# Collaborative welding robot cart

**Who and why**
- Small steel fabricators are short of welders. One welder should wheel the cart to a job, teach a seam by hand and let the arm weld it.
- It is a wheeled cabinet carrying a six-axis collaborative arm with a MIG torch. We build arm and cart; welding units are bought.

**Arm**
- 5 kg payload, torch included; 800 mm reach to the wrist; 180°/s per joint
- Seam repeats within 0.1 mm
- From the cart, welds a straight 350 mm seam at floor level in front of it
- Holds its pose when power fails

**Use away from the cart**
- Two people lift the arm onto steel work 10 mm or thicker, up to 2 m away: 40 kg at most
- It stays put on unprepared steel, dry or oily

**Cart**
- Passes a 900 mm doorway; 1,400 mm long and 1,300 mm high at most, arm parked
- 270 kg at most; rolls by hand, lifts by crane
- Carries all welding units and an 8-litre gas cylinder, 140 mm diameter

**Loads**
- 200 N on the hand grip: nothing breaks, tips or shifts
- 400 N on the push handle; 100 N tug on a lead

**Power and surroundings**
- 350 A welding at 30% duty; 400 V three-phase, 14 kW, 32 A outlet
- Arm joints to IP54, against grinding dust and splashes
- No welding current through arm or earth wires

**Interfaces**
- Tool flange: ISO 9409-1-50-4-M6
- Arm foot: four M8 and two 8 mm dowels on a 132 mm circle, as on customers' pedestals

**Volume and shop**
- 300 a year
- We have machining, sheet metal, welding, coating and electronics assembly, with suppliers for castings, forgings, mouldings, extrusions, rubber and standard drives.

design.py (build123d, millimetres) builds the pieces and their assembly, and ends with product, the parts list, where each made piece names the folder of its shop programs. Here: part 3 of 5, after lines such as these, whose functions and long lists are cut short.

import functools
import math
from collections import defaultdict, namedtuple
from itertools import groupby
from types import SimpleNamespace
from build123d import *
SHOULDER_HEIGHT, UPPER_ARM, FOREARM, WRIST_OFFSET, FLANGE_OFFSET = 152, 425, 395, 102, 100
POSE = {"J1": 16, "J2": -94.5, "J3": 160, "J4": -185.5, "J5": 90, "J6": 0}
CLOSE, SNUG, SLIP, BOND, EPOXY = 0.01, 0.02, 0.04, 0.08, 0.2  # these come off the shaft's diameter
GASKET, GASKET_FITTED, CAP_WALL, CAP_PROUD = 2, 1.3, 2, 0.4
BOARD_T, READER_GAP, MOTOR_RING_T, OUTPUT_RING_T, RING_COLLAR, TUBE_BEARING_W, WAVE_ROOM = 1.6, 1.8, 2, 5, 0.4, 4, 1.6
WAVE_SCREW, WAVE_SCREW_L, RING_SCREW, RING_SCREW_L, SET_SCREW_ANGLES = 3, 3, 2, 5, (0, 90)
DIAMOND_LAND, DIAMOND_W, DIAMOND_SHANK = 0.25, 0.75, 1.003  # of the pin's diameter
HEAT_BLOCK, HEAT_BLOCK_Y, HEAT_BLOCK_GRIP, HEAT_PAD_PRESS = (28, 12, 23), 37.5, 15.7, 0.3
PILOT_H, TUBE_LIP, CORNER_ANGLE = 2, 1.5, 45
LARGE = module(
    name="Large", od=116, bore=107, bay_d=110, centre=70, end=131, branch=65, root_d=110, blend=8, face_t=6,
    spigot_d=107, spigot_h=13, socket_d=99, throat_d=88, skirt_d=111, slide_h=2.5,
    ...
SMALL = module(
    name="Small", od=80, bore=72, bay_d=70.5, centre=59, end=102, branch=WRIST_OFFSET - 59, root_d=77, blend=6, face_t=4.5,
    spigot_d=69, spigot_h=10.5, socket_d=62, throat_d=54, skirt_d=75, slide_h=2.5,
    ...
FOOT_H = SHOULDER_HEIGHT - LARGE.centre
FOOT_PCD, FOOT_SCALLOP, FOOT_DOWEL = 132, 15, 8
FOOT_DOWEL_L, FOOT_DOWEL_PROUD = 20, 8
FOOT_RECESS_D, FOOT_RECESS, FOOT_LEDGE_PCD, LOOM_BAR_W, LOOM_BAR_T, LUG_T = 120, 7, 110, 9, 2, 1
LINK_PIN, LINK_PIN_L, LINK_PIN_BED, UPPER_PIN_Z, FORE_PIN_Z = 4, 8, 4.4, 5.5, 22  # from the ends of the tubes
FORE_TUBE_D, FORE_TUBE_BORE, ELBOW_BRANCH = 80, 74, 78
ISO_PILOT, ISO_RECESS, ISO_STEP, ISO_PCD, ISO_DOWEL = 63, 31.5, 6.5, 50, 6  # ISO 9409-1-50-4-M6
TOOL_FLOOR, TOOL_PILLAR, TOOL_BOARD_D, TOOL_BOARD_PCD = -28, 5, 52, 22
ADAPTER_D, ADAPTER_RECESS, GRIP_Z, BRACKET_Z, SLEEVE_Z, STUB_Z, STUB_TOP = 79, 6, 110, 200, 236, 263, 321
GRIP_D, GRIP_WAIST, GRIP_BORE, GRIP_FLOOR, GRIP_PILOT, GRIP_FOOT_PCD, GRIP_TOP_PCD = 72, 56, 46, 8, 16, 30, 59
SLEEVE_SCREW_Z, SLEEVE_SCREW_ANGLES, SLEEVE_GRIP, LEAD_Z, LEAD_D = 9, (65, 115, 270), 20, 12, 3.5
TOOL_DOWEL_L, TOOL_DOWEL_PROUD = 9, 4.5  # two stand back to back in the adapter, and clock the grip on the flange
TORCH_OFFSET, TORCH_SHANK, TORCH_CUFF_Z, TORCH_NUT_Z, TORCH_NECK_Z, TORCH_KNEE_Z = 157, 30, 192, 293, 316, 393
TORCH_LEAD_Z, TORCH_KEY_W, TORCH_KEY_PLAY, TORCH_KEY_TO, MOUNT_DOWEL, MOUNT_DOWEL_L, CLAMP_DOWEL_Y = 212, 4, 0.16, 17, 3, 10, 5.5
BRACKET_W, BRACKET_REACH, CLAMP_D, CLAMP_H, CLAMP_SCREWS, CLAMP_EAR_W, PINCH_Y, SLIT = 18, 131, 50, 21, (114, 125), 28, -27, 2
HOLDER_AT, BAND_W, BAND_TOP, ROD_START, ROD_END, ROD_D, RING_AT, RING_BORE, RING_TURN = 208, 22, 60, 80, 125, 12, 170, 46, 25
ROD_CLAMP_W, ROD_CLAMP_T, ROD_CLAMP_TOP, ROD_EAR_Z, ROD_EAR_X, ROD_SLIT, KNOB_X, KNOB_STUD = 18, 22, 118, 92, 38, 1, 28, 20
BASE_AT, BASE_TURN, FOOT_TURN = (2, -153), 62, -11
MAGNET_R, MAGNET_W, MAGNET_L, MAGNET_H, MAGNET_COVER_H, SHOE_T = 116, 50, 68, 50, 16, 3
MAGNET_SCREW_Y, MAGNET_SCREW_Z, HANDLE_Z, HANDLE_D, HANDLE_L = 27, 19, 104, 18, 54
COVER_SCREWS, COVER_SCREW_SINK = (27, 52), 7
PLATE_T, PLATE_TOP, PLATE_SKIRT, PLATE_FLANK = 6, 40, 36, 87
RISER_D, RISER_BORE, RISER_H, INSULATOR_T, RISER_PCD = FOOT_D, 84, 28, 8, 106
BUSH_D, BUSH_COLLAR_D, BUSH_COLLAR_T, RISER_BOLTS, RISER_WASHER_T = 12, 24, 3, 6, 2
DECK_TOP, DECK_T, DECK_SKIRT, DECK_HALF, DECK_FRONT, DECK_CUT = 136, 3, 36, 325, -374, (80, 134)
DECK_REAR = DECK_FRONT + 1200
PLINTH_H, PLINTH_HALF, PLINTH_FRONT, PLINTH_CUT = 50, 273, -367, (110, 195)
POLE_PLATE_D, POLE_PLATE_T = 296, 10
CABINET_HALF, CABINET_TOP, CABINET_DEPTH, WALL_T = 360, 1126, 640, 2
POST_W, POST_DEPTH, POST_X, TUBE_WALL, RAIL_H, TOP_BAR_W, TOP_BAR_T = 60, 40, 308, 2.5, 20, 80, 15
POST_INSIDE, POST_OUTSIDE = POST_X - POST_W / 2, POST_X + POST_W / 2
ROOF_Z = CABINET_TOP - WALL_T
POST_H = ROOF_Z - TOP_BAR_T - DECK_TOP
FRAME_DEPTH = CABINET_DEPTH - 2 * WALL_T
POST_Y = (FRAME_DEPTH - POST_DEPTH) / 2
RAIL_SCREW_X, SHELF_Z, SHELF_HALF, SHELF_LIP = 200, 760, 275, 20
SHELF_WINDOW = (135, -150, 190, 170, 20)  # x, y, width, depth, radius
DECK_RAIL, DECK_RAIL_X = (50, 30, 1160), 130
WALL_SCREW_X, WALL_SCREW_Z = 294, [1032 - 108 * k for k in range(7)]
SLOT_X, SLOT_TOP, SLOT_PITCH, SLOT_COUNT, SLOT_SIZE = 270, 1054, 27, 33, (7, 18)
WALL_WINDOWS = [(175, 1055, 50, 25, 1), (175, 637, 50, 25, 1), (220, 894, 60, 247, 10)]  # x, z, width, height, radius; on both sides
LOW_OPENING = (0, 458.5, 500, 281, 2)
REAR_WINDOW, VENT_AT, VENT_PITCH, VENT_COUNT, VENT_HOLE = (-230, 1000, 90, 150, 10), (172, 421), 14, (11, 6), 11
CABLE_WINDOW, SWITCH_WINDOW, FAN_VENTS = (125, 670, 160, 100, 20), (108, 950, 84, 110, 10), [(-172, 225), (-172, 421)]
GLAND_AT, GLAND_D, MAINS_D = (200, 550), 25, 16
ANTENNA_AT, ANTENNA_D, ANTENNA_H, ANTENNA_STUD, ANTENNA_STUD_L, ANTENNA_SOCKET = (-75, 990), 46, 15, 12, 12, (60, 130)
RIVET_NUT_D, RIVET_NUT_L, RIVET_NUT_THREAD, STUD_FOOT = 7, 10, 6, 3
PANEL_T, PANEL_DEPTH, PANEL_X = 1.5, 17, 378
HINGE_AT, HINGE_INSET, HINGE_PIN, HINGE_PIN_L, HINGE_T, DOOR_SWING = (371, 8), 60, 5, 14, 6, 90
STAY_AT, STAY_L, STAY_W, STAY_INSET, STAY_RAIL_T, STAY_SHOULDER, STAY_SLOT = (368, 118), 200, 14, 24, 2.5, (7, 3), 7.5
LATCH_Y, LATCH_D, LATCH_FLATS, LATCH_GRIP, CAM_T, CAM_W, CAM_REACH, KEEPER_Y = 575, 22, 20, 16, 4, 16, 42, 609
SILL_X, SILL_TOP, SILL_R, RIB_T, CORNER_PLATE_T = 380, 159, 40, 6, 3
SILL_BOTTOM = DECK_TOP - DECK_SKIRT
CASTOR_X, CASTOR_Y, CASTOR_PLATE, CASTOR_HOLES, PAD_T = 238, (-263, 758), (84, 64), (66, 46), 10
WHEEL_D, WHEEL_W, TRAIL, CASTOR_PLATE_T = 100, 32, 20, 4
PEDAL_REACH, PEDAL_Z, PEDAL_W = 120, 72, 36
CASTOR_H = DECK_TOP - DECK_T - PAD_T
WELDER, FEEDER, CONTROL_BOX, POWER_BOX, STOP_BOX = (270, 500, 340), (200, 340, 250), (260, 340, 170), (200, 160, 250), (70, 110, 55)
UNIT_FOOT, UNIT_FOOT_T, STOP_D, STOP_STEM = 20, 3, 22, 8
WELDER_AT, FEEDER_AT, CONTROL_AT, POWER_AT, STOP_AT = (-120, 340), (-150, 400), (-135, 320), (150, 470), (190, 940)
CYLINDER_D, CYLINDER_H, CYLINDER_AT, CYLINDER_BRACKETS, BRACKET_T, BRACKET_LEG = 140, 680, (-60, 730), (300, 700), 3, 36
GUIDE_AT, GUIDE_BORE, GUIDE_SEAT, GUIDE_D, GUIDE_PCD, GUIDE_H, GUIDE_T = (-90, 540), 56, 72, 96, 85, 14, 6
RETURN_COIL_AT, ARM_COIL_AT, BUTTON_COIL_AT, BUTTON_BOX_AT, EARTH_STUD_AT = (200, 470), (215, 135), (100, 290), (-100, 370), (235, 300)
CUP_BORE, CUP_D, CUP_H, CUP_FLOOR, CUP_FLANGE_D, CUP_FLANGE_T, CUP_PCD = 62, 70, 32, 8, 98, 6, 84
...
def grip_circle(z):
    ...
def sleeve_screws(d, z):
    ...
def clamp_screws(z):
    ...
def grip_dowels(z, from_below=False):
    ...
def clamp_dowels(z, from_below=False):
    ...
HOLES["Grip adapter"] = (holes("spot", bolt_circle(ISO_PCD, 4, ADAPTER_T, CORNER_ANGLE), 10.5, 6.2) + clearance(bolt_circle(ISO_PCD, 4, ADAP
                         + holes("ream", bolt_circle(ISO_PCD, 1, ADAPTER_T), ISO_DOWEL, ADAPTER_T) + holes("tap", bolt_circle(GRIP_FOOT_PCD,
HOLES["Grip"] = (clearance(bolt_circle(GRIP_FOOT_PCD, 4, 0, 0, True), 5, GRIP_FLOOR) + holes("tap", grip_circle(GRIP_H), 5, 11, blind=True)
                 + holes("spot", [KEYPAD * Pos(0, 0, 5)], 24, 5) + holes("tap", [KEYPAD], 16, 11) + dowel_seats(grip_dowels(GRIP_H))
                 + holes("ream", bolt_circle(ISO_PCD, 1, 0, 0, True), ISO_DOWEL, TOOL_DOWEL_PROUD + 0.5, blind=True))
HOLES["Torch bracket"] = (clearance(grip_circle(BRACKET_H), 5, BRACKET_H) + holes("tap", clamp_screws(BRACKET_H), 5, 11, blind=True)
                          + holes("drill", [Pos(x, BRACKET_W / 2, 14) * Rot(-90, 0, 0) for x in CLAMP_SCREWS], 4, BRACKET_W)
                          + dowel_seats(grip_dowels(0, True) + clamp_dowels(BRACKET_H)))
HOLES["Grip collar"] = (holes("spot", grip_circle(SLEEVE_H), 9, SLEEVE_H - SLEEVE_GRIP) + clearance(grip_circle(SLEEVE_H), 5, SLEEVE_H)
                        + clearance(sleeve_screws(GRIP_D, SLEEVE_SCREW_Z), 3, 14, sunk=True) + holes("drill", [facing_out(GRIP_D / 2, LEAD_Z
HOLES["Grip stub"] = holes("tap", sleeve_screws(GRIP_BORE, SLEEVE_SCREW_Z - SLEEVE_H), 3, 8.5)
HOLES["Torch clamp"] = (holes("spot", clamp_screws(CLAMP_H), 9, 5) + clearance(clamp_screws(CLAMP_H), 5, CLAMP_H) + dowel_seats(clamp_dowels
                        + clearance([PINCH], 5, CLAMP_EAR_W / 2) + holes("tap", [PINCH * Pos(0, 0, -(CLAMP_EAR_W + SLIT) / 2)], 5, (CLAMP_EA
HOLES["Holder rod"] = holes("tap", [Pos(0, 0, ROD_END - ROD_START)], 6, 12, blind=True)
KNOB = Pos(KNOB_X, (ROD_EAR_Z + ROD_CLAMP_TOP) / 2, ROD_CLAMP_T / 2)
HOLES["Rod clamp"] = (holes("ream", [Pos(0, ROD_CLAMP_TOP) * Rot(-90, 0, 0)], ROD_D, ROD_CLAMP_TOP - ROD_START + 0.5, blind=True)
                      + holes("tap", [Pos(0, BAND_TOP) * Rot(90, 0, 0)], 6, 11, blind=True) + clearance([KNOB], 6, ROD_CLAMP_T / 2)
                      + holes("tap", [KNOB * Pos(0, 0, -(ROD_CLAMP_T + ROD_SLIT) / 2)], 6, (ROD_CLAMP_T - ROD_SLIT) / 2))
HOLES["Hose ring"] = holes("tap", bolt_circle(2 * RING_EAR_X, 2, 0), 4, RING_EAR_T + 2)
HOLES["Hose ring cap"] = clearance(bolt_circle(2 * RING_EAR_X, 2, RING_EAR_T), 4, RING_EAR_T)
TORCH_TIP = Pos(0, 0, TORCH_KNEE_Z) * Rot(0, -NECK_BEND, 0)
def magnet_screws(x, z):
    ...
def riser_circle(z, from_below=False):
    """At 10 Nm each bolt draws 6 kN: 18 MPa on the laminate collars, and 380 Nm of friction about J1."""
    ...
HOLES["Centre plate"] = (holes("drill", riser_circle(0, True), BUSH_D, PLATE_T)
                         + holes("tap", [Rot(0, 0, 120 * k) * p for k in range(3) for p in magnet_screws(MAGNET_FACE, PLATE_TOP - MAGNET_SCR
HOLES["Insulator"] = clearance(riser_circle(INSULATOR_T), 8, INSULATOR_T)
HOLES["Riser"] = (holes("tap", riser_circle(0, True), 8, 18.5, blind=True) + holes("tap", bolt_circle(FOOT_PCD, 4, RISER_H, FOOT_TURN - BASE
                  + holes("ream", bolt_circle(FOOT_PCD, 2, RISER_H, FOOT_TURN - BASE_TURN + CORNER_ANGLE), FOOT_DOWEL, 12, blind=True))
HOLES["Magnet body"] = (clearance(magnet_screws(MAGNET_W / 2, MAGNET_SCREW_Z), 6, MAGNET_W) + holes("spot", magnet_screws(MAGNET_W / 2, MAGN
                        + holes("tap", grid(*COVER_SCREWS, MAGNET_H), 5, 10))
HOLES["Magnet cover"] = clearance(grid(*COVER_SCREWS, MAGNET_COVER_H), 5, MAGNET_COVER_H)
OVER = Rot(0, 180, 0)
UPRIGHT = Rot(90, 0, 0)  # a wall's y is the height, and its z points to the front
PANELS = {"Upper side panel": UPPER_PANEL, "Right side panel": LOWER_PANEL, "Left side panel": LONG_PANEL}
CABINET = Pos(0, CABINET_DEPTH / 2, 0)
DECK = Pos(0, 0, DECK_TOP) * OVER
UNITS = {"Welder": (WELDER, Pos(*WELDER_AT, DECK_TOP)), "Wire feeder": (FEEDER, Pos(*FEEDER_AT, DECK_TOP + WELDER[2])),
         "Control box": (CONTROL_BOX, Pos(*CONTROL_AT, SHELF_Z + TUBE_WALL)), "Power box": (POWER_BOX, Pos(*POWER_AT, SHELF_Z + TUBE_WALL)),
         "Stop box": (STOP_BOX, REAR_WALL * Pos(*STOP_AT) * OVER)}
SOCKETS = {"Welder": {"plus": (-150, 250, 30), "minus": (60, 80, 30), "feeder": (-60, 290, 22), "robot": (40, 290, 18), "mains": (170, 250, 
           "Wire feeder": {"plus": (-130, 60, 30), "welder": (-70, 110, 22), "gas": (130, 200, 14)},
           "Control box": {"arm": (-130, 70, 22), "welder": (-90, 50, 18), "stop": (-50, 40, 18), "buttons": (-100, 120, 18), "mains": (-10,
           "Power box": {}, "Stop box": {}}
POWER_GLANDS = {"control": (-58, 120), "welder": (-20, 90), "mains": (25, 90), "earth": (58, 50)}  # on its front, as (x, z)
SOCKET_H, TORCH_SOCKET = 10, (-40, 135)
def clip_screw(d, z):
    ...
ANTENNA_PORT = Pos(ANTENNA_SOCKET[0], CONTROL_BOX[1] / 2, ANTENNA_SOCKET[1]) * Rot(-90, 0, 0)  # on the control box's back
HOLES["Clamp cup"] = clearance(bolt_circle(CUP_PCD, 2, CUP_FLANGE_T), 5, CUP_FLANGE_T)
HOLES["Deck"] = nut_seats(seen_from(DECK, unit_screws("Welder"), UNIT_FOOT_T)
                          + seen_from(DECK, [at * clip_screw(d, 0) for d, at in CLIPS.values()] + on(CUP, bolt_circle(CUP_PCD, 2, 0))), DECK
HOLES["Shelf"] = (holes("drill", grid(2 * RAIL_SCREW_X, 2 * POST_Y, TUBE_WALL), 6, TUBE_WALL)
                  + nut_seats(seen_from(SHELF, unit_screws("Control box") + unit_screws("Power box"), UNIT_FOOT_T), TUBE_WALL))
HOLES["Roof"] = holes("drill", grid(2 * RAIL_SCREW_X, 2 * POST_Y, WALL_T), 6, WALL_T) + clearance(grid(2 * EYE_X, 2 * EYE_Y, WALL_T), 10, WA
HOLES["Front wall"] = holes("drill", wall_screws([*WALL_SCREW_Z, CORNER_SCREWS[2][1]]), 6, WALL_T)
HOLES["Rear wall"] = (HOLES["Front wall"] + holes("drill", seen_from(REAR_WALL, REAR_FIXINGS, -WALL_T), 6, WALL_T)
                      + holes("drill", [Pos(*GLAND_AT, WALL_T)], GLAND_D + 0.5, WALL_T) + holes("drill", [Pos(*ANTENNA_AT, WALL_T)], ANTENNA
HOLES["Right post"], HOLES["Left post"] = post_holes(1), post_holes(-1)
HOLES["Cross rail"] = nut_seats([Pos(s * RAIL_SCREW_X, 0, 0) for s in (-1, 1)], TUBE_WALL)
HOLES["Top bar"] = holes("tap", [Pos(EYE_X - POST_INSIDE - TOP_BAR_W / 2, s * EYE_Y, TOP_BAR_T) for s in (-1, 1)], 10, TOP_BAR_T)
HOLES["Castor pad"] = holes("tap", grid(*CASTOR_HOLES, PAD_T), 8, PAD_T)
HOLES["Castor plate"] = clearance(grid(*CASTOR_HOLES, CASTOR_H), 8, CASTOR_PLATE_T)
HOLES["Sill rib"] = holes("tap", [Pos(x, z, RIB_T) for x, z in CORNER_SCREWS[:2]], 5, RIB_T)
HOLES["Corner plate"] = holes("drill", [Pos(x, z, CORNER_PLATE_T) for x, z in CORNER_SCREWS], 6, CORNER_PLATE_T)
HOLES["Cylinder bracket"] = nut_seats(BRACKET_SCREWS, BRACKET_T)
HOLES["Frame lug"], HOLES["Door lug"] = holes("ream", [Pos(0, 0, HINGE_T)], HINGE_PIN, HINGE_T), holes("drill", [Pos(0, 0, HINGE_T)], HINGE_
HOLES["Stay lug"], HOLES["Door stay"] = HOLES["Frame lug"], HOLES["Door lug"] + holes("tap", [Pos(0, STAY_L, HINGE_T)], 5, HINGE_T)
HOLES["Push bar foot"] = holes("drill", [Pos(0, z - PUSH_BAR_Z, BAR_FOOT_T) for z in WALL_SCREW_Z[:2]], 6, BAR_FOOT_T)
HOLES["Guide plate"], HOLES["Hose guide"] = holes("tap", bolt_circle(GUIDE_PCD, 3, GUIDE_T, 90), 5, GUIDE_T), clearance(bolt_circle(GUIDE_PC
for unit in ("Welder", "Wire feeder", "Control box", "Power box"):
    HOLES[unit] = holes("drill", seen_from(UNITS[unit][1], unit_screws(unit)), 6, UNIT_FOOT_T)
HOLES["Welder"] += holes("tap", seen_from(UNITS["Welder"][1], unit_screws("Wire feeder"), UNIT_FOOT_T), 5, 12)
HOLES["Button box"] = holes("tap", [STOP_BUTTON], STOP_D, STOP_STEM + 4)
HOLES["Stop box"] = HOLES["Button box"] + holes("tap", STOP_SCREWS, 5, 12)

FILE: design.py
def make_hose_guide():
    """A bell mouth that passes the torch's Euro plug, and keeps the sliding hose pack off the wall's edges"""
    nose, spigot_d, mouth = GUIDE_T - GUIDE_H, GUIDE_SEAT - 0.4, GUIDE_H / 2 - 0.5
    with BuildPart() as guide:
        turned([(GUIDE_BORE, nose, mouth), (spigot_d, nose), (spigot_d, 0), (GUIDE_D, 0), (GUIDE_D, GUIDE_T), (GUIDE_BORE, GUIDE_T, mouth)])
        drill("Hose guide")
    return guide.part


def make_cable_horns():
    """A round bar on the low opening's edge, behind the arm's foot. Arm cable and button lead come up over the rolled saddle
    and pay out between its two horns, so they never touch the cut edge"""
    half = (SADDLE_W - HORN_D) / 2
    with BuildPart() as horns:
        with BuildLine() as middle:
            FilletPolyline((-half, 0), (-half, HORN_H), (half, HORN_H), (half, 0), radius=HORN_R)
        with BuildSketch(Plane.XZ.shift_origin((-half, 0, 0))):
            Circle(HORN_D / 2)
        sweep(path=middle.line)
    return horns.part


def make_clamp_cup():
    """Keeps the parked return clamp off the earthed deck, so that no welding current can come back by the earth wires"""
    with BuildPart() as cup:
        turned([(0, 0), (CUP_FLANGE_D, 0), (CUP_FLANGE_D, CUP_FLANGE_T), (CUP_D, CUP_FLANGE_T), (CUP_D, CUP_H), (CUP_BORE, CUP_H), (CUP_BORE, CUP_FLOOR), (0, CUP_FLOOR)], 1)
        drill("Clamp cup")
    return cup.part


def make_shelf():
    with BuildPart() as shelf:
        folded("Shelf")
        with BuildSketch():
            with Locations(SHELF_WINDOW[:2]):
                RectangleRounded(*SHELF_WINDOW[2:])
        extrude(amount=TUBE_WALL, mode=Mode.SUBTRACT)
        drill("Shelf")
    return shelf.part


def wall_outline():
    """A wall stands on the deck, notched round the sills."""
    right = [(DECK_HALF - 1, DECK_TOP), (DECK_HALF - 1, SILL_TOP + 1), (CABINET_HALF, SILL_TOP + 1), (CABINET_HALF, CABINET_TOP, 2)]
    return outline(right + [(-p[0], *p[1:]) for p in right[::-1]])


def make_front_wall():
    with BuildPart() as wall:
        extrude(wall_outline(), WALL_T)
        window(*LOW_OPENING)
        for x, *rest in WALL_WINDOWS:
            window(x, *rest)
            window(-x, *rest)
        with BuildSketch():
            with Locations((0, SLOT_TOP - SLOT_PITCH * (SLOT_COUNT - 1) / 2)), GridLocations(2 * SLOT_X, SLOT_PITCH, 2, SLOT_COUNT):
                Rectangle(*SLOT_SIZE)
        extrude(amount=WALL_T, mode=Mode.SUBTRACT)
        drill("Front wall")
    return wall.part


def make_rear_wall():
    with BuildPart() as wall:
        extrude(wall_outline(), WALL_T)
        for opening in (REAR_WINDOW, CABLE_WINDOW, SWITCH_WINDOW):
            window(*opening)
        with BuildSketch():
            with Locations(VENT_AT, *FAN_VENTS), GridLocations(VENT_PITCH, VENT_PITCH, *VENT_COUNT):
                Circle(VENT_HOLE / 2)
        extrude(amount=WALL_T, mode=Mode.SUBTRACT)
        drill("Rear wall")
    return wall.part


def make_roof():
    with BuildPart() as roof:
        with BuildSketch():
            RectangleRounded(2 * (POST_INSIDE + TOP_BAR_W), FRAME_DEPTH - 1, 2)
        extrude(amount=WALL_T)
        drill("Roof")
    return roof.part


def box_section(width, height, plane):
    with BuildSketch(plane) as section:
        RectangleRounded(width, height, 2 * TUBE_WALL)
        RectangleRounded(width - 2 * TUBE_WALL, height - 2 * TUBE_WALL, TUBE_WALL, mode=Mode.SUBTRACT)
    return section.sketch


def make_post(name):
    with BuildPart() as post:
        extrude(box_section(POST_W, POST_DEPTH, Plane.XY), POST_H)
        drill(name)
    return post.part


def make_cross_rail():
    with BuildPart() as rail:
        extrude(box_section(POST_DEPTH, RAIL_H, Plane.YZ.shift_origin((0, 0, -RAIL_H / 2))), POST_INSIDE, both=True)
        drill("Cross rail")
    return rail.part


def make_deck_rail():
    with BuildPart() as rail:
        extrude(box_section(*DECK_RAIL[:2], Plane.XZ), DECK_RAIL[2] / 2, both=True)
    return rail.part


def make_top_bar():
    with BuildPart() as bar:
        Box(TOP_BAR_W, FRAME_DEPTH, TOP_BAR_T, align=ON_FLOOR)
        drill("Top bar")
    return bar.part


def make_pole_plate():
    """Thick steel under the plinth's top, to carry the magnets' flux"""
    with BuildPart() as plate:
        Cylinder(POLE_PLATE_D / 2, POLE_PLATE_T, align=ON_FLOOR)
    return plate.part


def make_castor_pad():
    """Bridges the deck from its rail to its skirt, with one corner cut like the deck's"""
    rail, skirt, front = DECK_RAIL_X + DECK_RAIL[0] / 2 - CASTOR_X, DECK_HALF - 2 * DECK_T - 1 - CASTOR_X, -CASTOR_PLATE[1] / 2 - 2
    with BuildPart() as pad:
        extrude(outline([(rail, front, 5), (CASTOR_PLATE[0] / 2 + 2, front, 5), (skirt, 26, 5), (skirt, 60, 5), (rail, 60, 5)]), PAD_T)
        drill("Castor pad")
    return pad.part


def make_sill_rib():
    x, z, post = SILL_X - WALL_T, SILL_BOTTOM + WALL_T, POST_OUTSIDE + 1
    with BuildPart() as rib:
        extrude(outline([(DECK_HALF, z), (x, z, SILL_R - WALL_T), (x, SILL_TOP), (post, SILL_TOP), (post, DECK_TOP - 1), (DECK_HALF, DECK_TOP - 1)]), RIB_T)
        drill("Sill rib")
    return rib.part


def make_corner_plate():
    inner, ear = WALL_SCREW_X - 13, WALL_SCREW_X + 19
    with BuildPart() as plate:
        extrude(outline([(DECK_HALF + 1, SILL_BOTTOM), (SILL_X, SILL_BOTTOM, SILL_R), (SILL_X, SILL_TOP, 2), (ear + 14, SILL_TOP, 6), (ear, SILL_TOP + 24, 4),
                         (inner, SILL_TOP + 24, 3), (inner, DECK_TOP + 1, 2), (DECK_HALF + 1, DECK_TOP + 1, 3)]), CORNER_PLATE_T)
        drill("Corner plate")
    return plate.part


def make_lifting_eye():
    """DIN 580 M10."""
    with BuildPart() as eye:
        turned([(0, -17), (10, -17), (10, 0), (25, 0), (25, 3), (14, 8), (0, 8)])
        with Locations((0, 0, 24)):
            Torus(17.5, 5, rotation=(90, 0, 90))
    return eye.part


def make_castor_plate():
    with BuildPart() as plate:
        with BuildSketch(Plane.XY.offset(CASTOR_H)):
            RectangleRounded(*CASTOR_PLATE, 8)
        extrude(amount=-CASTOR_PLATE_T)
        turned([(0, -18), (24, -18), (24, -15.1), (14, -15.1), (14, -9.9), (56, -9.9), (56, -3), (0, -3)], 0, Pos(0, 0, CASTOR_H))
        drill("Castor plate")
    return plate.part

def make_castor_fork():
    """Its long brake pedal passes under the deck's skirt, and stands 33 out at the sides and 52 at the rear"""
    crown, axle = CASTOR_H - 10, WHEEL_D / 2
    with BuildPart() as fork:
        turned(sleeve(14.2, 62, crown - 5, crown))
        for side in (WHEEL_W / 2 + 2, -WHEEL_W / 2 - 5):
            extrude(outline([(-22, crown - 1), (TRAIL - 12, axle - 12, 8), (TRAIL + 14, axle - 12, 8), (TRAIL + 14, crown - 20), (22, crown - 1)], Plane.XZ.offset(side)), 3)
        with Locations((TRAIL, 0, axle)):
            Cylinder(6, WHEEL_W + 18, rotation=(90, 0, 0))
        underside = [(24, crown - 4), (52, crown - 19), (72, PEDAL_Z + 6), (PEDAL_REACH, PEDAL_Z)]
        extrude(outline(underside + [(x, z + 3) for x, z in underside[::-1]], Plane.XZ), PEDAL_W / 2, both=True)
    return fork.part


def make_castor_wheel():
    half = [(12.1, WHEEL_W / 2 + 1.9), (28, WHEEL_W / 2 + 1.9), (32, 8), (70, 8), (76, WHEEL_W / 2), (WHEEL_D, WHEEL_W / 2, 6)]
    with BuildPart() as wheel:
        turned(half + [(p[0], -p[1], *p[2:]) for p in half[::-1]], 0)
    return wheel.part


def make_unit(name):
    """A bought case with a foot at each end, vents in front and its sockets; the power box has the main switch behind"""
    width, depth, height = UNITS[name][0]
    with BuildPart() as case:
        Box(width, depth, height, align=ON_FLOOR)
        fillet(case.edges().filter_by(Axis.Y).group_by(Axis.Z)[-1], 4)
        Box(width - 10, depth + 2 * UNIT_FOOT, UNIT_FOOT_T, align=ON_FLOOR)
        with Locations(Pos(0, -depth / 2, height - 55) * UPRIGHT), GridLocations(0, 12, 1, 6):
            Box(width - 70, 5, 6, mode=Mode.SUBTRACT)
        for y, z, d in SOCKETS[name].values():
            turned(sleeve(0, d, -1, SOCKET_H), at=Pos(width / 2, y, z) * Rot(0, 90, 0))
        front = {"Wire feeder": [(*TORCH_SOCKET, 50)], "Power box": [(*at, 26) for at in POWER_GLANDS.values()]}
        for x, z, d in front.get(name, []):
            turned(sleeve(0, d, -1, SOCKET_H), at=Pos(x, -depth / 2, z) * UPRIGHT)
        if name == "Control box":  # SMA socket
            turned(sleeve(0, 6.35, -1, SOCKET_H), at=ANTENNA_PORT)
        if name == "Power box":
            with Locations(Pos(SWITCH_WINDOW[0] - POWER_AT[0], depth / 2, SWITCH_WINDOW[1] - SHELF_Z - TUBE_WALL) * Rot(-90, 0, 0)):
                Cylinder(30, 20, align=ON_FLOOR)
                Box(12, 56, 42, align=ON_FLOOR)
        drill(name)
    return case.part


def make_stop_box():
    with BuildPart() as case:
        with BuildSketch():
            RectangleRounded(*STOP_BOX[:2], 6)
        extrude(amount=STOP_BOX[2])
        turned(sleeve(0, 16, -1, SOCKET_H), at=Pos(0, -STOP_BOX[1] / 2, STOP_BOX[2] / 2) * UPRIGHT)
        drill("Stop box")
    return case.part


def make_button_box():
    """Goes with the operator: stop, start and pause, with a magnet in its back"""
    with BuildPart() as case:
        with BuildSketch():
            RectangleRounded(*STOP_BOX[:2], 10)
        extrude(amount=STOP_BOX[2])
        turned(sleeve(0, 16, -1, SOCKET_H), at=Pos(0, -STOP_BOX[1] / 2, STOP_BOX[2] / 2) * UPRIGHT)
        with Locations((0, -30, STOP_BOX[2])), GridLocations(30, 0, 2, 1):
            Cylinder(9, 3, align=ON_FLOOR)
        drill("Button box")
    return case.part


def make_stop_button():
    with BuildPart() as button:
        turned([(0, -STOP_STEM), (STOP_D, -STOP_STEM), (STOP_D, 14), (40, 14), (40, 26, 7), (0, 26)])
    return button.part


def make_gas_cylinder():
    """With its valve and regulator"""
    with BuildPart() as cylinder:
        turned([(0, 0), (CYLINDER_D, 0, 12), (CYLINDER_D, CYLINDER_H, 48), (40, CYLINDER_H), (40, CYLINDER_H + 25), (26, CYLINDER_H + 25),
                (26, CYLINDER_H + 85), (55, CYLINDER_H + 85, 3), (55, CYLINDER_H + 100, 3), (0, CYLINDER_H + 100)])
        turned([(0, 0), (18, 0), (18, 30), (46, 30, 4), (46, 70, 4), (12, 70), (12, 90), (0, 90)], at=Pos(0, 0, CYLINDER_H + 55) * Rot(0, 90, 0))
    return cylinder.part


def make_return_clamp():
    """Magnetic work clamp with its cable stud, parked in the cup inside its coil"""
    with BuildPart() as clamp:
        turned([(0, 0), (60, 0), (60, 30, 4), (10, 30), (10, 48), (0, 48)])
    return clamp.part


# ================================================================ standard parts
def make_screw(standard, d, length):
    """Hexagon socket screws: cap head, button head, countersunk or set screw."""
    cap_d = {2: 3.8, 2.5: 4.5, 3: 5.5, 4: 7, 5: 8.5, 6: 10, 8: 13}[d]
    head, top = {"ISO4762": ([(d, 0), (cap_d, 0), (cap_d, 0.9 * d), (cap_d - 0.2 * d, d)], d),
                 "ISO7380": ([(d, 0), (1.9 * d, 0), (1.9 * d, 0.1 * d), (1.5 * d, 0.38 * d), (0.85 * d, 0.55 * d)], 0.55 * d),
                 "ISO10642": ([(d, -0.62 * d), (2.24 * d, 0)], 0), "ISO4026": ([(d, 0)], 0)}[standard]
    with BuildPart() as screw:
        turned([(0, -length), (0.8 * d, -length), (d, 0.1 * d - length), *head, (0, top)], 0)
        with BuildSketch(Plane.XY.offset(top)):
            RegularPolygon({"ISO4762": 0.4, "ISO4026": 0.25}.get(standard, 0.31) * d, 6, major_radius=False)
        extrude(amount=-0.4 * d, mode=Mode.SUBTRACT)
    return screw.part


def make_rivet_nut(wall):
    """M5, as set in a wall of that thickness"""
    d, top = RIVET_NUT_D, RIVET_NUT_THREAD - RIVET_NUT_L
    with BuildPart() as nut:
        turned([(6, 0), (d + 1, 0), (d, -0.5), (d, -wall), (d + 2.4, -wall), (d + 2.4, -wall - 1), (d, -wall - 1),
                (d, -RIVET_NUT_L), (5, -RIVET_NUT_L), (5, top), (6, top)], 0)
    return nut.part


def make_earth_stud():
    """M5 weld stud with a bare foot for the cable lug, and its nut"""
    with BuildPart() as stud:
        turned([(0, 0), (12, 0), (12, STUD_FOOT), (5, STUD_FOOT), (5, STUD_FOOT + 8), (0, STUD_FOOT + 8)], 0.3)
        with BuildSketch(Plane.XY.offset(STUD_FOOT + 1.2)):
            RegularPolygon(4, 6, major_radius=False, rotation=30)
        extrude(amount=4.7)
    return stud.part


def make_mains_gland():
    with BuildPart() as gland:
        turned([(MAINS_D + 2, -9), (GLAND_D, -9), (GLAND_D, 0), (31, 0), (31, 30, 5), (MAINS_D, 30), (MAINS_D, 14), (MAINS_D + 2, 14)])
        with BuildSketch():
            RegularPolygon(16.5, 6, major_radius=False)
            Circle(GLAND_D / 2, mode=Mode.SUBTRACT)
        extrude(amount=5)
    return gland.part


def make_antenna():
    """Brings the control box's radio out of the steel cabinet"""
    with BuildPart() as antenna:
        turned([(0, -ANTENNA_STUD_L), (ANTENNA_STUD, -ANTENNA_STUD_L), (ANTENNA_STUD, 0), (ANTENNA_D, 0), (ANTENNA_D, ANTENNA_H, 6), (0, ANTENNA_H)])
    return antenna.part


def make_lock_nut(d, across, height):
    with BuildPart() as nut:
        with BuildSketch():
            RegularPolygon(across / 2, 6, major_radius=False)
            Circle(d / 2, mode=Mode.SUBTRACT)
        extrude(amount=height)
    return nut.part


def make_cable_clip(d):
    with BuildPart() as clip:
        with BuildSketch(Plane.YZ):
            Rectangle(d / 2 + 14, 2 * CLIP_T, align=(Align.MIN, Align.MIN))
            with Locations((0, d / 2 + CLIP_T)):
                Circle(d / 2 + CLIP_T)
                Circle(d / 2, mode=Mode.SUBTRACT)
        extrude(amount=6, both=True)
        with Locations(clip_screw(d, 0)):
            Cylinder(2.65, 2 * CLIP_T, align=ON_FLOOR, mode=Mode.SUBTRACT)
    return clip.part


def make_edge_trim(width, depth, radius, wall):
    """Rubber channel round a window that cables pass"""
    with BuildPart() as trim:
        for over, z, height in ((2, -1.5, 1.5), (0.2, 0, wall), (2, wall, 1.5)):
            with BuildSketch(Plane.XY.offset(z)):
                RectangleRounded(width + 2 * over, depth + 2 * over, radius + over)
                RectangleRounded(width - 6, depth - 6, radius - 3, mode=Mode.SUBTRACT)
            extrude(amount=height)
    return trim.part


def make_dowel(d, length):
    with BuildPart() as dowel:
        turned(sleeve(0, d, 0, length), d / 10)
    return dowel.part


def make_diamond_pin(d, length, head):
    """A locating pin with a round shank, pressed in (H7/p6). Its head, from z = 0, bears on two lands along y only: it clocks the other piece,
    whose hole may lie 0.08 nearer to or further from the pilot, along x"""
    r, land, half = (d - SLIP) / 2, DIAMOND_LAND * d / 2, DIAMOND_W * d / 2
    edge = math.sqrt(r**2 - land**2)
    with BuildPart() as pin:
        turned([(0, 0), (2 * r, 0), (2 * r, head), (DIAMOND_SHANK * d, head, 0), (DIAMOND_SHANK * d, length), (0, length)], d / 10)
        for s in (-1, 1):
            extrude(outline([(s * half, 0), (s * land, edge), (s * land, d), (s * d, d), (s * d, -d), (s * land, -d), (s * land, -edge)]), head, mode=Mode.SUBTRACT)
    return pin.part


# ================================================================ where the links stand
BASE = Pos(*BASE_AT, DECK_TOP + PLINTH_H) * Rot(0, 0, BASE_TURN)
MOUNT = BASE * Pos(0, 0, PLATE_TOP + INSULATOR_T + RISER_H) * Rot(0, 0, FOOT_TURN - BASE_TURN)
OUT_1 = MOUNT * Pos(0, 0, FOOT_H)
CASE_1 = OUT_1 * Rot(0, 0, POSE["J1"] - 90)
OUT_2 = CASE_1 * side_face(LARGE)
CASE_2 = OUT_2 * Rot(0, 0, 270 + POSE["J2"])
CASE_3 = CASE_2 * Pos(UPPER_ARM, 0, 0) * Rot(0, 0, 180)
OUT_3 = CASE_3 * Rot(0, 0, POSE["J3"] - 180)
CASE_4 = OUT_3 * Pos(FOREARM, 0, SMALL.centre - LARGE.branch) * OVER
OUT_4 = CASE_4 * Rot(0, 0, -270 - POSE["J4"])
CASE_5 = OUT_4 * side_face(SMALL).inverse()
OUT_5 = CASE_5 * Rot(0, 0, 180 - POSE["J5"])
CASE_6 = OUT_5 * side_face(SMALL).inverse()
OUT_6 = CASE_6 * Rot(0, 0, -POSE["J6"])
TOOL = OUT_6 * Pos(0, 0, SMALL.centre) * OVER
TORCH = TOOL * Pos(TORCH_OFFSET, 0, 0)
HOLDER = OUT_3 * Pos(HOLDER_AT, 0, -LARGE.branch) * Rot(90, 0, 0)
HOSE_RING = HOLDER * Pos(0, 0, RING_AT) * Rot(0, 0, -RING_TURN)

# case: the frame and link of housing and motor; out: those of the gear's output; sense: the axis along the module's z
Drive = namedtuple("Drive", "name m case out case_link out_link sense")
JOINTS = [Drive("J1", LARGE, CASE_1, OUT_1, "shoulder", "cart", 1), Drive("J2", LARGE, CASE_2, OUT_2, "upper arm", "shoulder", 1),
          Drive("J3", LARGE, CASE_3, OUT_3, "upper arm", "forearm", 1), Drive("J4", SMALL, CASE_4, OUT_4, "forearm", "wrist 1", -1),
          Drive("J5", SMALL, CASE_5, OUT_5, "wrist 1", "wrist 2", -1), Drive("J6", SMALL, CASE_6, OUT_6, "wrist 2", "tool", -1)]
LINKS = ["cart", "shoulder", "upper arm", "forearm", "wrist 1", "wrist 2", "tool"]

# ================================================================ copies, joins and order of assembly
PLACES, WHERE, BODIES, JOINS = defaultdict(list), {}, {link: [] for link in LINKS}, []
UP, DOWN = (0, 0, 1), (0, 0, -1)


def point(frame, x=0, y=0, z=0):
    return [round(v, 3) for v in (frame * Pos(x, y, z)).position]


def way(frame, x=0, y=0, z=1):
    return [round(v, 6) for v in ((frame * Pos(x, y, z)).position - frame.position).normalized()]


def place(piece, body, *places):
    """Notes copies of a piece, and gives their names."""
    names = [f"{piece}-{len(PLACES[piece]) + k + 1}" for k in range(len(places))]
    PLACES[piece] += places
    WHERE.update(zip(names, places))
    BODIES.setdefault(body, []).extend(names)
    return names


def put(names, come=UP, travel=60, frame=None):
    """A step: the copies come in along a direction of frame, or of the first copy."""
    return {"put": names, "from": way(frame or WHERE[names[0]], *come), "travel": travel}


def screw_in(piece, body, places, travel=25):
    """Steps for a set of screws, one for each direction."""
    sets = defaultdict(list)
    for name in place(piece, body, *places):
        sets[tuple(round(v, 3) for v in way(WHERE[name]))].append(name)
    return [put(names, travel=travel) for names in sets.values()]


def group(name, steps, frame, come=UP, travel=60):
    return [{"group": name, "steps": steps}, put([f"@{name}"], come, travel, frame)]


def join(kind, names, others):
    JOINS.extend([a, b, kind] for a in names for b in others)


FITTED = {}  # for each joint, its copies by their short names


def joint_steps(j, link=()):
    """A joint's cartridge goes onto the link at its output, then housing and board; the cap follows the wiring. link: what is bonded to the housing beforehand."""
    m, rotor, c = j.m, f"{j.name} rotor", {}
    FITTED[j.name] = c
    for piece, body, z in [
            ("housing", j.case_link, 0), ("motor case", j.case_link, 0), ("stator", j.case_link, m.stator_z), ("shaft seal", j.case_link, m.gear_top - PILOT_H),
            ("wave washer", j.case_link, m.rear_bearing_top), ("brake plate", j.case_link, 0), ("gear", j.case_link, 0), ("brake", j.case_link, m.plate_top),
            ("drive board", j.case_link, m.board), ("wire grommet", j.case_link, m.board), ("lead bush", j.case_link, m.case_top),
            ("cap gasket", j.case_link, m.end), ("cap", j.case_link, m.end + GASKET_FITTED), ("rim", j.case_link, m.end + GASKET_FITTED),
            ("motor shaft", rotor, 0), ("rotor", rotor, m.stator_z + 3), ("wave generator", rotor, 0), ("brake hub", rotor, m.plate_top), ("brake disc", rotor, m.plate_top),
            ("encoder hub", rotor, 0), ("motor encoder ring", rotor, m.tube_top - MOTOR_RING_T), ("tube bearing outer", rotor, m.hub_floor),
            ("slide ring", j.out_link, 0), ("output flange", j.out_link, 0), ("gear output", j.out_link, 0), ("wire tube", j.out_link, 0),
            ("tube bearing inner", j.out_link, m.hub_floor), ("output encoder ring", j.out_link, m.ring_foot)]:
        kind = "Base" if j.name == "J1" and piece in ("brake", "brake hub", "brake disc") else m.name
        frame = j.out if body == j.out_link or piece == "encoder hub" else j.case
        c[piece] = place(f"{kind} {piece}", body, frame * Pos(-m.lead_r * (piece == "lead bush"), 0, z))
    seats = [j.case * Pos(0, 0, z) for z in (m.front_bearing, m.rear_bearing)]
    inner, outer = place(f"{m.name} bearing inner", rotor, *seats), place(f"{m.name} bearing outer", j.case_link, *seats)
    dowel = place(f"{m.name} dowel", j.case_link, *on(j.case, dowel_place(m, m.gear_top - m.dowel_head)))
    c["pillar"] = place(f"{m.name} pillar", j.case_link, *on(j.case, pillar_circle(m, m.plate_top)))
    c["tie post"] = place(f"{m.name} tie post", j.case_link, *on(j.case, tie_post_place(m)))
    pins = place(f"{m.name} board pin", j.case_link, *on(j.case, board_pins(m, m.board + BOARD_T + 0.6 - m.pin_length)))
    for a, b in [("stator", "motor case"), ("rotor", "motor shaft"), ("motor encoder ring", "encoder hub"), ("wire tube", "output flange")]:
        join("glue", c[a], c[b])  # retaining compound
    join("press", inner, c["motor shaft"])
    # All round dowels are m6 in H7 with retaining compound, and are drawn at their nominal size
    join("press", c["shaft seal"] + dowel + outer[:1], c["motor case"])
    join("press", c["tube bearing outer"], c["encoder hub"])
    join("press", c["wire grommet"], c["drive board"])
    join("press", c["lead bush"] + pins, c["brake plate"])
    cartridge = [
        {"put": c["motor case"]}, put(c["stator"]), put([inner[0], outer[0]]),
        *group(f"{j.name} shaft", [{"put": c["motor shaft"]}, put(c["rotor"])], j.case, travel=100),
        put(c["shaft seal"], DOWN), put([inner[1], outer[1]]), put(c["wave washer"]),
        *group(f"{j.name} brake plate", [{"put": c["brake plate"]}, put(pins), put(c["lead bush"])], j.case), put(c["pillar"] + c["tie post"]),
        put(c["wave generator"], DOWN), *screw_in("Wave generator screw", rotor, on(j.case, wave_screws(m, WAVE_SCREW_L, m.flat))),
        put(dowel, DOWN), put(c["gear"] + c["gear output"], DOWN),
        *screw_in(f"{m.name} case screw", j.case_link, on(j.case, case_circle(m, m.case_screw_z)), 90),
        *group(f"{j.name} output", [{"put": c["output flange"]}, put(c["wire tube"])], j.out, DOWN, 130),
        *screw_in(f"{m.name} output screw", j.out_link, on(j.out, output_circle(m, 0))),
        put(c["brake hub"]), put(c["brake"] + c["brake disc"]),
        *screw_in(f"{m.name} brake screw", j.case_link, on(j.case, brake_circle(m, m.plate_top + m.brake_grip)), 40),
        *group(f"{j.name} encoder hub", [{"put": c["encoder hub"]}, put(c["tube bearing inner"] + c["tube bearing outer"]), put(c["motor encoder ring"])], j.case),
        put(c["output encoder ring"]), *screw_in("Encoder ring screw", j.out_link, on(j.out * Pos(0, 0, m.ring_foot), ring_screws(m, RING_SCREW_L)), 12)]
    if m is LARGE:
        at = j.case * HEAT_BLOCK_AT
        block, pad = place("Heat block", j.case_link, at), place("Heat pad", j.case_link, at * Pos(0, 0, HEAT_BLOCK[2]))
        join("glue", pad, block)  # by its own tacky face
        cartridge += [put(block), *screw_in("Heat block screw", j.case_link, on(at, heat_block_screws(HEAT_BLOCK_GRIP)), 30), put(pad)]
    housing = group(j.case_link, [{"put": c["housing"]}, *link], j.case, travel=m.end) if link else [put(c["housing"], travel=m.end)]
    build = [
        put(c["slide ring"], travel=20), *group(f"{j.name} cartridge", cartridge, j.out, travel=30),
        *screw_in(f"{m.name} radial screw", j.out_link, on(j.out, radial(m, m.spigot_d))),
        *housing, *screw_in(f"{m.name} gear screw", j.case_link, on(j.case, gear_circle(m, m.seat_top)), 110)]
    board = [put(c["drive board"]), *screw_in(f"{m.name} board screw", j.case_link, on(j.case, pillar_circle(m, m.board + BOARD_T)), 30)]
    close = [put(c["wire grommet"], travel=6), put(c["cap gasket"], travel=6), put(c["cap"], travel=6), put(c["rim"], travel=6),
             *screw_in(f"{m.name} cap screw", j.case_link, on(j.case, cap_circle(m, m.end + GASKET_FITTED + m.rim_h)), m.cap_screw_length + 1)]
    return build, board, close


def link_pins(tube, ends, body):
    """Steps for a link tube's cross pins, which end flush and are painted over."""
    steps = screw_in("Link pin", body, [WHERE[tube] * hole.place * Pos(0, 0, -LINK_PIN_L - 0.1) for hole in HOLES[tube.rsplit("-")[0]]], LINK_PIN_L + 2)
    pins = BODIES[body][-2 * len(ends):]
    join("glue", pins, [tube])
    for k, end in enumerate(ends):
        join("press", pins[2 * k:2 * k + 2], [end])
    return steps


def arm_steps():
    """The lower half is built up from the foot, the upper half back from the tool flange."""
    foot, elbow, flange = place("Foot", "cart", OUT_1), place("Elbow", "forearm", OUT_3), place("Tool flange", "tool", OUT_6)
    ends, wrist_end = [CASE_2 * side_face(LARGE), CASE_3 * side_face(LARGE)], CASE_4 * side_face(SMALL)
    flanges, collars = place("Tube flange", "upper arm", *ends), place("Arm collar", "upper arm", *ends)
    upper = place("Upper arm tube", "upper arm", ends[0] * Pos(0, 0, LARGE.spigot_h))
    plug, fore = place("Forearm plug", "forearm", wrist_end), place("Forearm tube", "forearm", wrist_end)
    band = place("Band clamp", "forearm", HOLDER) + place("Band lever", "forearm", HOLDER * Pos(0, FORE_TUBE_D / 2 + 2, 33) * Rot(-90, 0, 0))
    # J4's housing, plug, tube and elbow are bonded and cured as one link; the plug's screws only clock it and back up its bond.
    # The cartridges of J3 and J4 unscrew from that link.
    forearm = [put(plug), *screw_in("Small radial screw", "forearm", on(wrist_end, radial(SMALL, SMALL.spigot_d)), 12), put(fore),
               put(band, travel=HOLDER_AT, frame=wrist_end), put(elbow, frame=wrist_end), *link_pins(*fore, plug + elbow, "forearm")]
    build, board, close = zip(*[joint_steps(j, forearm * (j.name == "J4")) for j in JOINTS])
    housing = [FITTED[j.name]["housing"] for j in JOINTS]
    for j, link in zip(JOINTS, [foot, housing[0], elbow, housing[4], housing[5], flange]):
        join("press", FITTED[j.name]["slide ring"], link)
    join("glue", flanges, upper)  # structural epoxy
    join("glue", plug + elbow, fore)
    join("glue", plug, housing[3])  # retaining compound
    join("clamp", band[:1], fore)
    tool_board = TOOL_FLOOR + TOOL_PILLAR
    first, second, third = on(OUT_6, tool_board_circle(tool_board + BOARD_T))
    wrist = [
        {"put": flange}, *screw_in("Tool pillar", "tool", on(OUT_6, tool_board_circle(TOOL_FLOOR)), 50),
        put(place("Tool board", "tool", OUT_6 * Pos(0, 0, tool_board))), *screw_in("Tool board screw", "tool", [first, third], 50),
        *screw_in("Tool tie post", "tool", [second], 50),
        put(place("Tool button", "tool", OUT_6 * TOOL_BUTTON)), put(place("Tool socket", "tool", OUT_6 * TOOL_SOCKET)),
        *build[5], *board[5], *build[4], *board[4], *build[3], *board[3], *build[2]]
    base = [{"put": foot}, put(place("Base socket", "cart", OUT_1 * BASE_SOCKET)), *screw_in("Earth screw", "cart", [OUT_1 * FOOT_EARTH * Pos(0, 0, LUG_T)]),
            put(place("Loom bar", "cart", OUT_1 * FOOT_LEDGE)), *screw_in("Loom bar screw", "cart", on(OUT_1 * FOOT_LEDGE, bolt_circle(FOOT_LEDGE_PCD, 2, LOOM_BAR_T)))]
    # Each collar is pushed back along the tube while the pins and screws under it are driven.
    back = {collar: [40 * v for v in way(end)] for collar, end in zip(collars, ends)}
    tube = [{"put": upper}, put(collars[:1], DOWN), put(collars[1:], DOWN), put(flanges[:1], DOWN), put(flanges[1:], DOWN),
            *[{**step, "aside": back} for step in link_pins(*upper, flanges, "upper arm")]]
    under = [[{**step, "aside": {collar: back[collar]}} for step in screw_in("Large radial screw", "upper arm", on(end, radial(LARGE, LARGE.spigot_d)), 12)]
             for collar, end in zip(collars, ends)]
    return [*group("foot", base, OUT_1), *screw_in("Foot bolt", "cart", on(OUT_1, FOOT_BOLTS), 120), *build[0], *board[0], *build[1], *board[1],
            *group("upper arm tube", tube, ends[0], travel=30), *under[0], *group("forearm and wrist", wrist, ends[0], travel=30), *under[1], *board[2],
            *[step for steps in close for step in steps]]


MAGNETS = [BASE * Rot(0, 0, 120 * k) * Pos(MAGNET_R, 0, 0) for k in range(3)]


def base_steps():
    steps = [{"put": place("Centre plate", "cart", BASE * Pos(0, 0, PLATE_TOP) * FLIP)}, put(place("Insulator", "cart", BASE * Pos(0, 0, PLATE_TOP)))]
    riser = place("Riser", "cart", BASE * Pos(0, 0, PLATE_TOP + INSULATOR_T))
    under = on(BASE, riser_circle(PLATE_TOP - PLATE_T, True))
    tips = on(MOUNT, bolt_circle(FOOT_PCD, 2, FOOT_DOWEL_PROUD, CORNER_ANGLE, True))
    dowels = place("Foot dowel", "cart", tips[0]) + place("Foot diamond pin", "cart", tips[1])
    join("press", dowels, riser)
    steps += [put(riser), put(place("Insulating bush", "cart", *under)), put(place("Riser washer", "cart", *[p * Pos(0, 0, BUSH_COLLAR_T) for p in under])),
              *screw_in("Riser bolt", "cart", [p * Pos(0, 0, BUSH_COLLAR_T + RISER_WASHER_T) for p in under], 60), put(dowels, DOWN)]
    for k, at in enumerate(MAGNETS):
        body = place("Magnet body", "cart", at)
        shoes = place("Magnet shoe", "cart", *[at * Rot(0, 0, turn) * Pos(0, -MAGNET_L / 2, MAGNET_H / 2) * UPRIGHT for turn in (0, 180)])
        join("magnet", body, ["Plinth-1"])
        steps += [put(body + shoes + place("Magnet cover", "cart", at * Pos(0, 0, MAGNET_H)) + place("Magnet handle", f"handle {k + 1}", at), (1, 0, 0)),
                  *screw_in("Magnet screw", "cart", on(at, magnet_screws(MAGNET_W / 2 - 6, MAGNET_SCREW_Z)), 60),
                  *screw_in("Cover screw", "cart", on(at, grid(*COVER_SCREWS, MAGNET_H + MAGNET_COVER_H - COVER_SCREW_SINK)))]
    return steps

def tool_steps():
    level = lambda z: TOOL * Pos(0, 0, z)
    adapter, clamp, torch = place("Grip adapter", "tool", level(FLANGE_OFFSET)), place("Torch clamp", "tool", level(SLEEVE_Z)), place("Torch body", "tool", TORCH)
    dowels = place("Tool dowel", "tool", *on(TOOL, bolt_circle(ISO_PCD, 1, FLANGE_OFFSET - TOOL_DOWEL_PROUD) + bolt_circle(ISO_PCD, 1, GRIP_Z + TOOL_DOWEL_PROUD, 0, True)))
    grommet = place("Lead grommet", "tool", level(SLEEVE_Z) * facing_out(GRIP_D / 2 - 8, LEAD_Z, 90))
    collar = place("Grip collar", "tool", level(SLEEVE_Z))
    plug = place("Tool plug", "tool", OUT_6 * TOOL_SOCKET * Pos(0, 0, 7) * Rot(0, 0, -115))
    pins = []
    for places, z, turn in ((grip_dowels, BRACKET_Z, 0), (clamp_dowels, SLEEVE_Z, 90)):
        tips = on(TOOL, places(z + MOUNT_DOWEL_L / 2, True))
        pins.append(place("Mount dowel", "tool", tips[0]) + place("Mount diamond pin", "tool", tips[1] * Rot(0, 0, turn)))
    lock = place("Rod clamp", "forearm", HOLDER * UPRIGHT) + place("Star knob", "forearm", HOLDER * UPRIGHT * KNOB)
    join("press", pins[0], ["Grip-1"])
    join("press", pins[1], ["Torch bracket-1"])
    join("clamp", lock[:1], ["Holder rod-1"])
    join("press", dowels, adapter)
    join("press", grommet, collar)
    join("press", plug, ["Tool socket-1"])  # held by its M8 coupling nut
    join("clamp", clamp, torch)
    front = place("Torch neck", "tool", TORCH) + [name for piece in ("Diffuser", "Contact tip", "Gas nozzle") for name in place(piece, "tool", TORCH * TORCH_TIP)]
    return [
        put(lock[:1], travel=15, frame=HOLDER), put(place("Holder rod", "forearm", HOLDER * Pos(0, 0, ROD_START)), travel=45), put(lock[1:], travel=KNOB_STUD + 2),
        put(place("Ring swivel", "forearm", HOLDER * Pos(0, 0, ROD_END)) + place("Hose ring", "forearm", HOSE_RING), travel=15),
        *group("grip adapter", [{"put": adapter}, *[put([dowel], DOWN, 10) for dowel in dowels]], TOOL),
        *screw_in("Adapter screw", "tool", on(TOOL, bolt_circle(ISO_PCD, 4, GRIP_Z - 6.2, CORNER_ANGLE))),
        put(place("Grip", "tool", level(GRIP_Z))), *screw_in("Grip screw", "tool", on(TOOL, bolt_circle(GRIP_FOOT_PCD, 4, GRIP_Z + GRIP_FLOOR)), 100),
        put(place("Teach key", "tool", level(GRIP_Z) * KEYPAD), travel=15),
        put(pins[0], DOWN), put(place("Torch bracket", "tool", level(BRACKET_Z)), travel=20), put(collar, travel=20),
        *screw_in("Collar bolt", "tool", on(TOOL, grip_circle(SLEEVE_Z + SLEEVE_GRIP)), 75), put(grommet), put(plug, travel=10),
        put(place("Grip stub", "tool", level(STUB_Z)), travel=25), *screw_in("Stub screw", "tool", on(TOOL, sleeve_screws(GRIP_D, SLEEVE_Z + SLEEVE_SCREW_Z)), 22),
        put(pins[1], DOWN), put(clamp), *screw_in("Clamp screw", "tool", on(TOOL, clamp_screws(SLEEVE_Z + CLAMP_H - 5)), 35),
        put(torch + place("Torch conduit", "tool", TORCH), DOWN, 70), *screw_in("Clamp screw", "tool", [level(SLEEVE_Z) * PINCH], 35), put(place("Torch nut", "tool", TORCH) + front, travel=20),
        put(place("Hose ring cap", "forearm", HOSE_RING), travel=25), *screw_in("Hose ring screw", "forearm", [HOSE_RING * hole.place for hole in HOLES["Hose ring cap"]], 15)]


CASTORS = [Pos(s * CASTOR_X, y, 0) for y in CASTOR_Y for s in (-1, 1)]
TRAILING = Rot(0, 0, 90)
AXLE = TRAILING * Pos(TRAIL, 0, WHEEL_D / 2) * Rot(90, 0, 0)
ENDS = [CABINET, CABINET * Rot(0, 0, 180)]  # the front of the cabinet, and the rear as the front turned round
WORLD = Location()


# side: 1 on the right; z: the middle of its height; posts: the front and the rear one
Door = namedtuple("Door", "copy piece side z posts")
DOORS = [Door(f"{piece}-{number}", piece, side, sum(PANELS[piece]) / 2, ("Right post-1", "Left post-2") if side > 0 else ("Left post-1", "Right post-2"))
         for piece, number, side in (("Right side panel", 1, 1), ("Left side panel", 1, -1), ("Upper side panel", 1, 1), ("Upper side panel", 2, -1))]


def on_door(door, x, y, z=0):
    """A place as on a right door, z above its middle; on the left it is turned over."""
    return Pos(door.side * x, y, door.z + z) * (WORLD if door.side > 0 else OVER)


def hinge_heights(door):
    bottom, top = PANELS[door.piece]
    return [bottom + HINGE_INSET - door.z, top - HINGE_INSET - door.z]


def on_stay(door, z, t=0):
    """The place of a flat piece, t thick, about the stay's pin, with its underside z above the stay's."""
    return on_door(door, *STAY_AT, PANELS[door.piece][1] - STAY_INSET - door.z + z + t / 2) * Pos(0, 0, -t / 2)


def latch_of(door):
    return on_door(door, PANEL_X + PANEL_T, LATCH_Y) * Rot(0, 0, -90) * Rot(-90, 0, 0)


def at_corners(y, thickness):
    """Places for a flat piece whose outer face is y behind a wall's, at all four corners."""
    return [end * Pos(0, y - CABINET_DEPTH / 2, 0) * hand for end in ENDS for hand in (Pos(0, thickness, 0) * UPRIGHT, UPRIGHT * OVER)]


def stud_at(origin, axis, lug=DOWN):
    """An earth stud stands along its z, and its wire leaves along its x."""
    return Plane(origin, x_dir=lug, z_dir=axis).location


# Each screwed-on sheet and each door has its own earth wire: (its stud, the post, the post's stud)
POST_BACK = POST_DEPTH / 2 - POST_Y
EARTH_STUD = stud_at((*EARTH_STUD_AT, SHELF_Z + TUBE_WALL), UP, (0, 1, 0))
BONDS = {"Shelf-1": (ENDS[1] * stud_at((-240, POST_BACK + 95, SHELF_Z), DOWN, (0, -1, 0)), "Left post-2",
                     ENDS[1] * stud_at((-POST_X, POST_BACK, SHELF_Z - 70), (0, 1, 0), (1, 0, 0))),
         "Roof-1": (ENDS[1] * stud_at((-240, POST_BACK + 95, ROOF_Z), DOWN, (0, -1, 0)), "Left post-2",
                    ENDS[1] * stud_at((-POST_X, POST_BACK, ROOF_Z - 70), (0, 1, 0), (1, 0, 0)))}
for number, (end, wall) in enumerate(zip(ENDS, ("Front wall-1", "Rear wall-1")), 1):
    BONDS[wall] = (end * stud_at((POST_INSIDE - 70, -FRAME_DEPTH / 2, 290), (0, 1, 0)), f"Right post-{number}", end * stud_at((POST_INSIDE, -POST_Y, 290), (-1, 0, 0)))
for door in DOORS:
    BONDS[door.copy] = (CABINET * stud_at((door.side * PANEL_X, POST_BACK + 50, door.z + 100), (-door.side, 0, 0)), door.posts[0],
                        CABINET * stud_at((door.side * POST_X, POST_BACK, door.z + 100), (0, 1, 0)))
STUDS = defaultdict(list)  # for each of those sheets, the copies of its two studs


def weld_stud(sheet, onto, at, body="cart"):
    stud = place("Earth stud", body, at)
    STUDS[sheet] += stud
    join("weld", stud, [onto])
    return put(stud, travel=15)


def earthed(piece, at, body="cart"):
    """The first steps of a sheet's group: it gets its stud before it is coated."""
    sheet, = place(piece, body, at)
    return [{"put": [sheet]}, weld_stud(sheet, sheet, BONDS[sheet][0], body)]


def rivet_nuts(hosts):
    """Steps for the nuts of those copies, set after coating."""
    steps = []
    for host in hosts:
        seats = [hole for hole in HOLES[host.rsplit("-")[0]] if hole.d == RIVET_NUT_D]
        new = screw_in("Rivet nut" if seats[0].depth == TUBE_WALL else "Plate rivet nut", "cart", [WHERE[host] * hole.place for hole in seats], 15)
        join("stake", [nut for step in new for nut in step["put"]], [host])
        steps += new
    return steps


def frame_steps():
    """MIG welded, studded, then powder coated."""
    deck, plinth = place("Deck", "cart", DECK), place("Plinth", "cart", Pos(0, 0, PLINTH_H) * DECK)
    pole = place("Pole plate", "cart", Pos(0, -POLE_PLATE_D / 2 - 12, DECK_TOP + PLINTH_H - DECK_T - POLE_PLATE_T))
    rails = place("Deck rail", "cart", *[Pos(s * DECK_RAIL_X, (DECK_FRONT + DECK_REAR) / 2, DECK_TOP - DECK_T - DECK_RAIL[1] / 2) for s in (-1, 1)])
    pads = place("Castor pad", "cart", *[at * Pos(0, 0, CASTOR_H) * hand for at, hand in zip(CASTORS, 2 * [Pos(0, 0, PAD_T) * OVER, WORLD])])
    right, left = (place(f"{side} post", "cart", *[end * Pos(s * POST_X, -POST_Y, DECK_TOP) for end in ENDS]) for side, s in (("Right", 1), ("Left", -1)))
    cross = [place("Cross rail", "cart", *[end * Pos(0, -POST_Y, z) for z in (SHELF_Z, ROOF_Z)]) for end in ENDS]
    bars = place("Top bar", "cart", *[end * Pos(POST_INSIDE + TOP_BAR_W / 2, 0, ROOF_Z - TOP_BAR_T) for end in ENDS])
    fittings = []
    for door in DOORS:
        lugs = place("Frame lug", "cart", *[on_door(door, *HINGE_AT, z - HINGE_T / 2) * Pos(0, 0, -HINGE_T / 2) for z in hinge_heights(door)])
        keeper = place("Latch keeper", "cart", Pos(door.side * PANEL_X, KEEPER_Y, door.z) * Rot(0, 0, 90 - 90 * door.side) * UPRIGHT * Pos(0, 0, -HINGE_T / 2))
        pins = place("Hinge pin", "cart", *[Pos(on_door(door, *HINGE_AT, z - HINGE_T).position) for z in hinge_heights(door)])
        lugs += place("Stay lug", "cart", on_stay(door, -HINGE_T, HINGE_T))
        pins += place("Hinge pin", "cart", Pos(on_stay(door, -HINGE_T).position))
        join("weld", lugs, door.posts[:1])
        join("weld", keeper, door.posts[1:])
        JOINS.extend([pin, lug, "press"] for pin, lug in zip(pins, lugs))
        fittings += [put(lugs + keeper, (door.side, 0, 0), frame=WORLD), put(pins, travel=15)]
    sills, ribs = place("Sill", "cart", *[end * Pos(0, 0, SILL_BOTTOM) for end in ENDS]), place("Sill rib", "cart", *at_corners(0, RIB_T))
    join("weld", rails + pads + plinth + right + left + ribs, deck)
    join("weld", pole, plinth)
    for k in (0, 1):
        join("weld", cross[k], [right[k], left[k]])
        join("weld", cross[k][1:], bars)
        join("weld", pads[k::2], [rails[k]])
        join("weld", [bars[k]], [right[k], left[1 - k]])
        join("weld", [sills[k]], [ribs[2 * k], ribs[3 - 2 * k]])
    return [{"put": deck}, put(rails, DOWN), put(pads, DOWN, frame=WORLD), *group("plinth", [{"put": plinth}, put(pole, DOWN)], WORLD), put(right + left),
            put(cross[0], (0, -1, 0)), put(cross[1], (0, -1, 0)), put(bars), put(ribs[::3], (1, 0, 0)), put(ribs[1:3], (1, 0, 0)), put(sills, DOWN, 70),
            *fittings, *[weld_stud(sheet, post, at) for sheet, (_, post, at) in BONDS.items()], *rivet_nuts(deck + right + left + cross[0] + cross[1])]
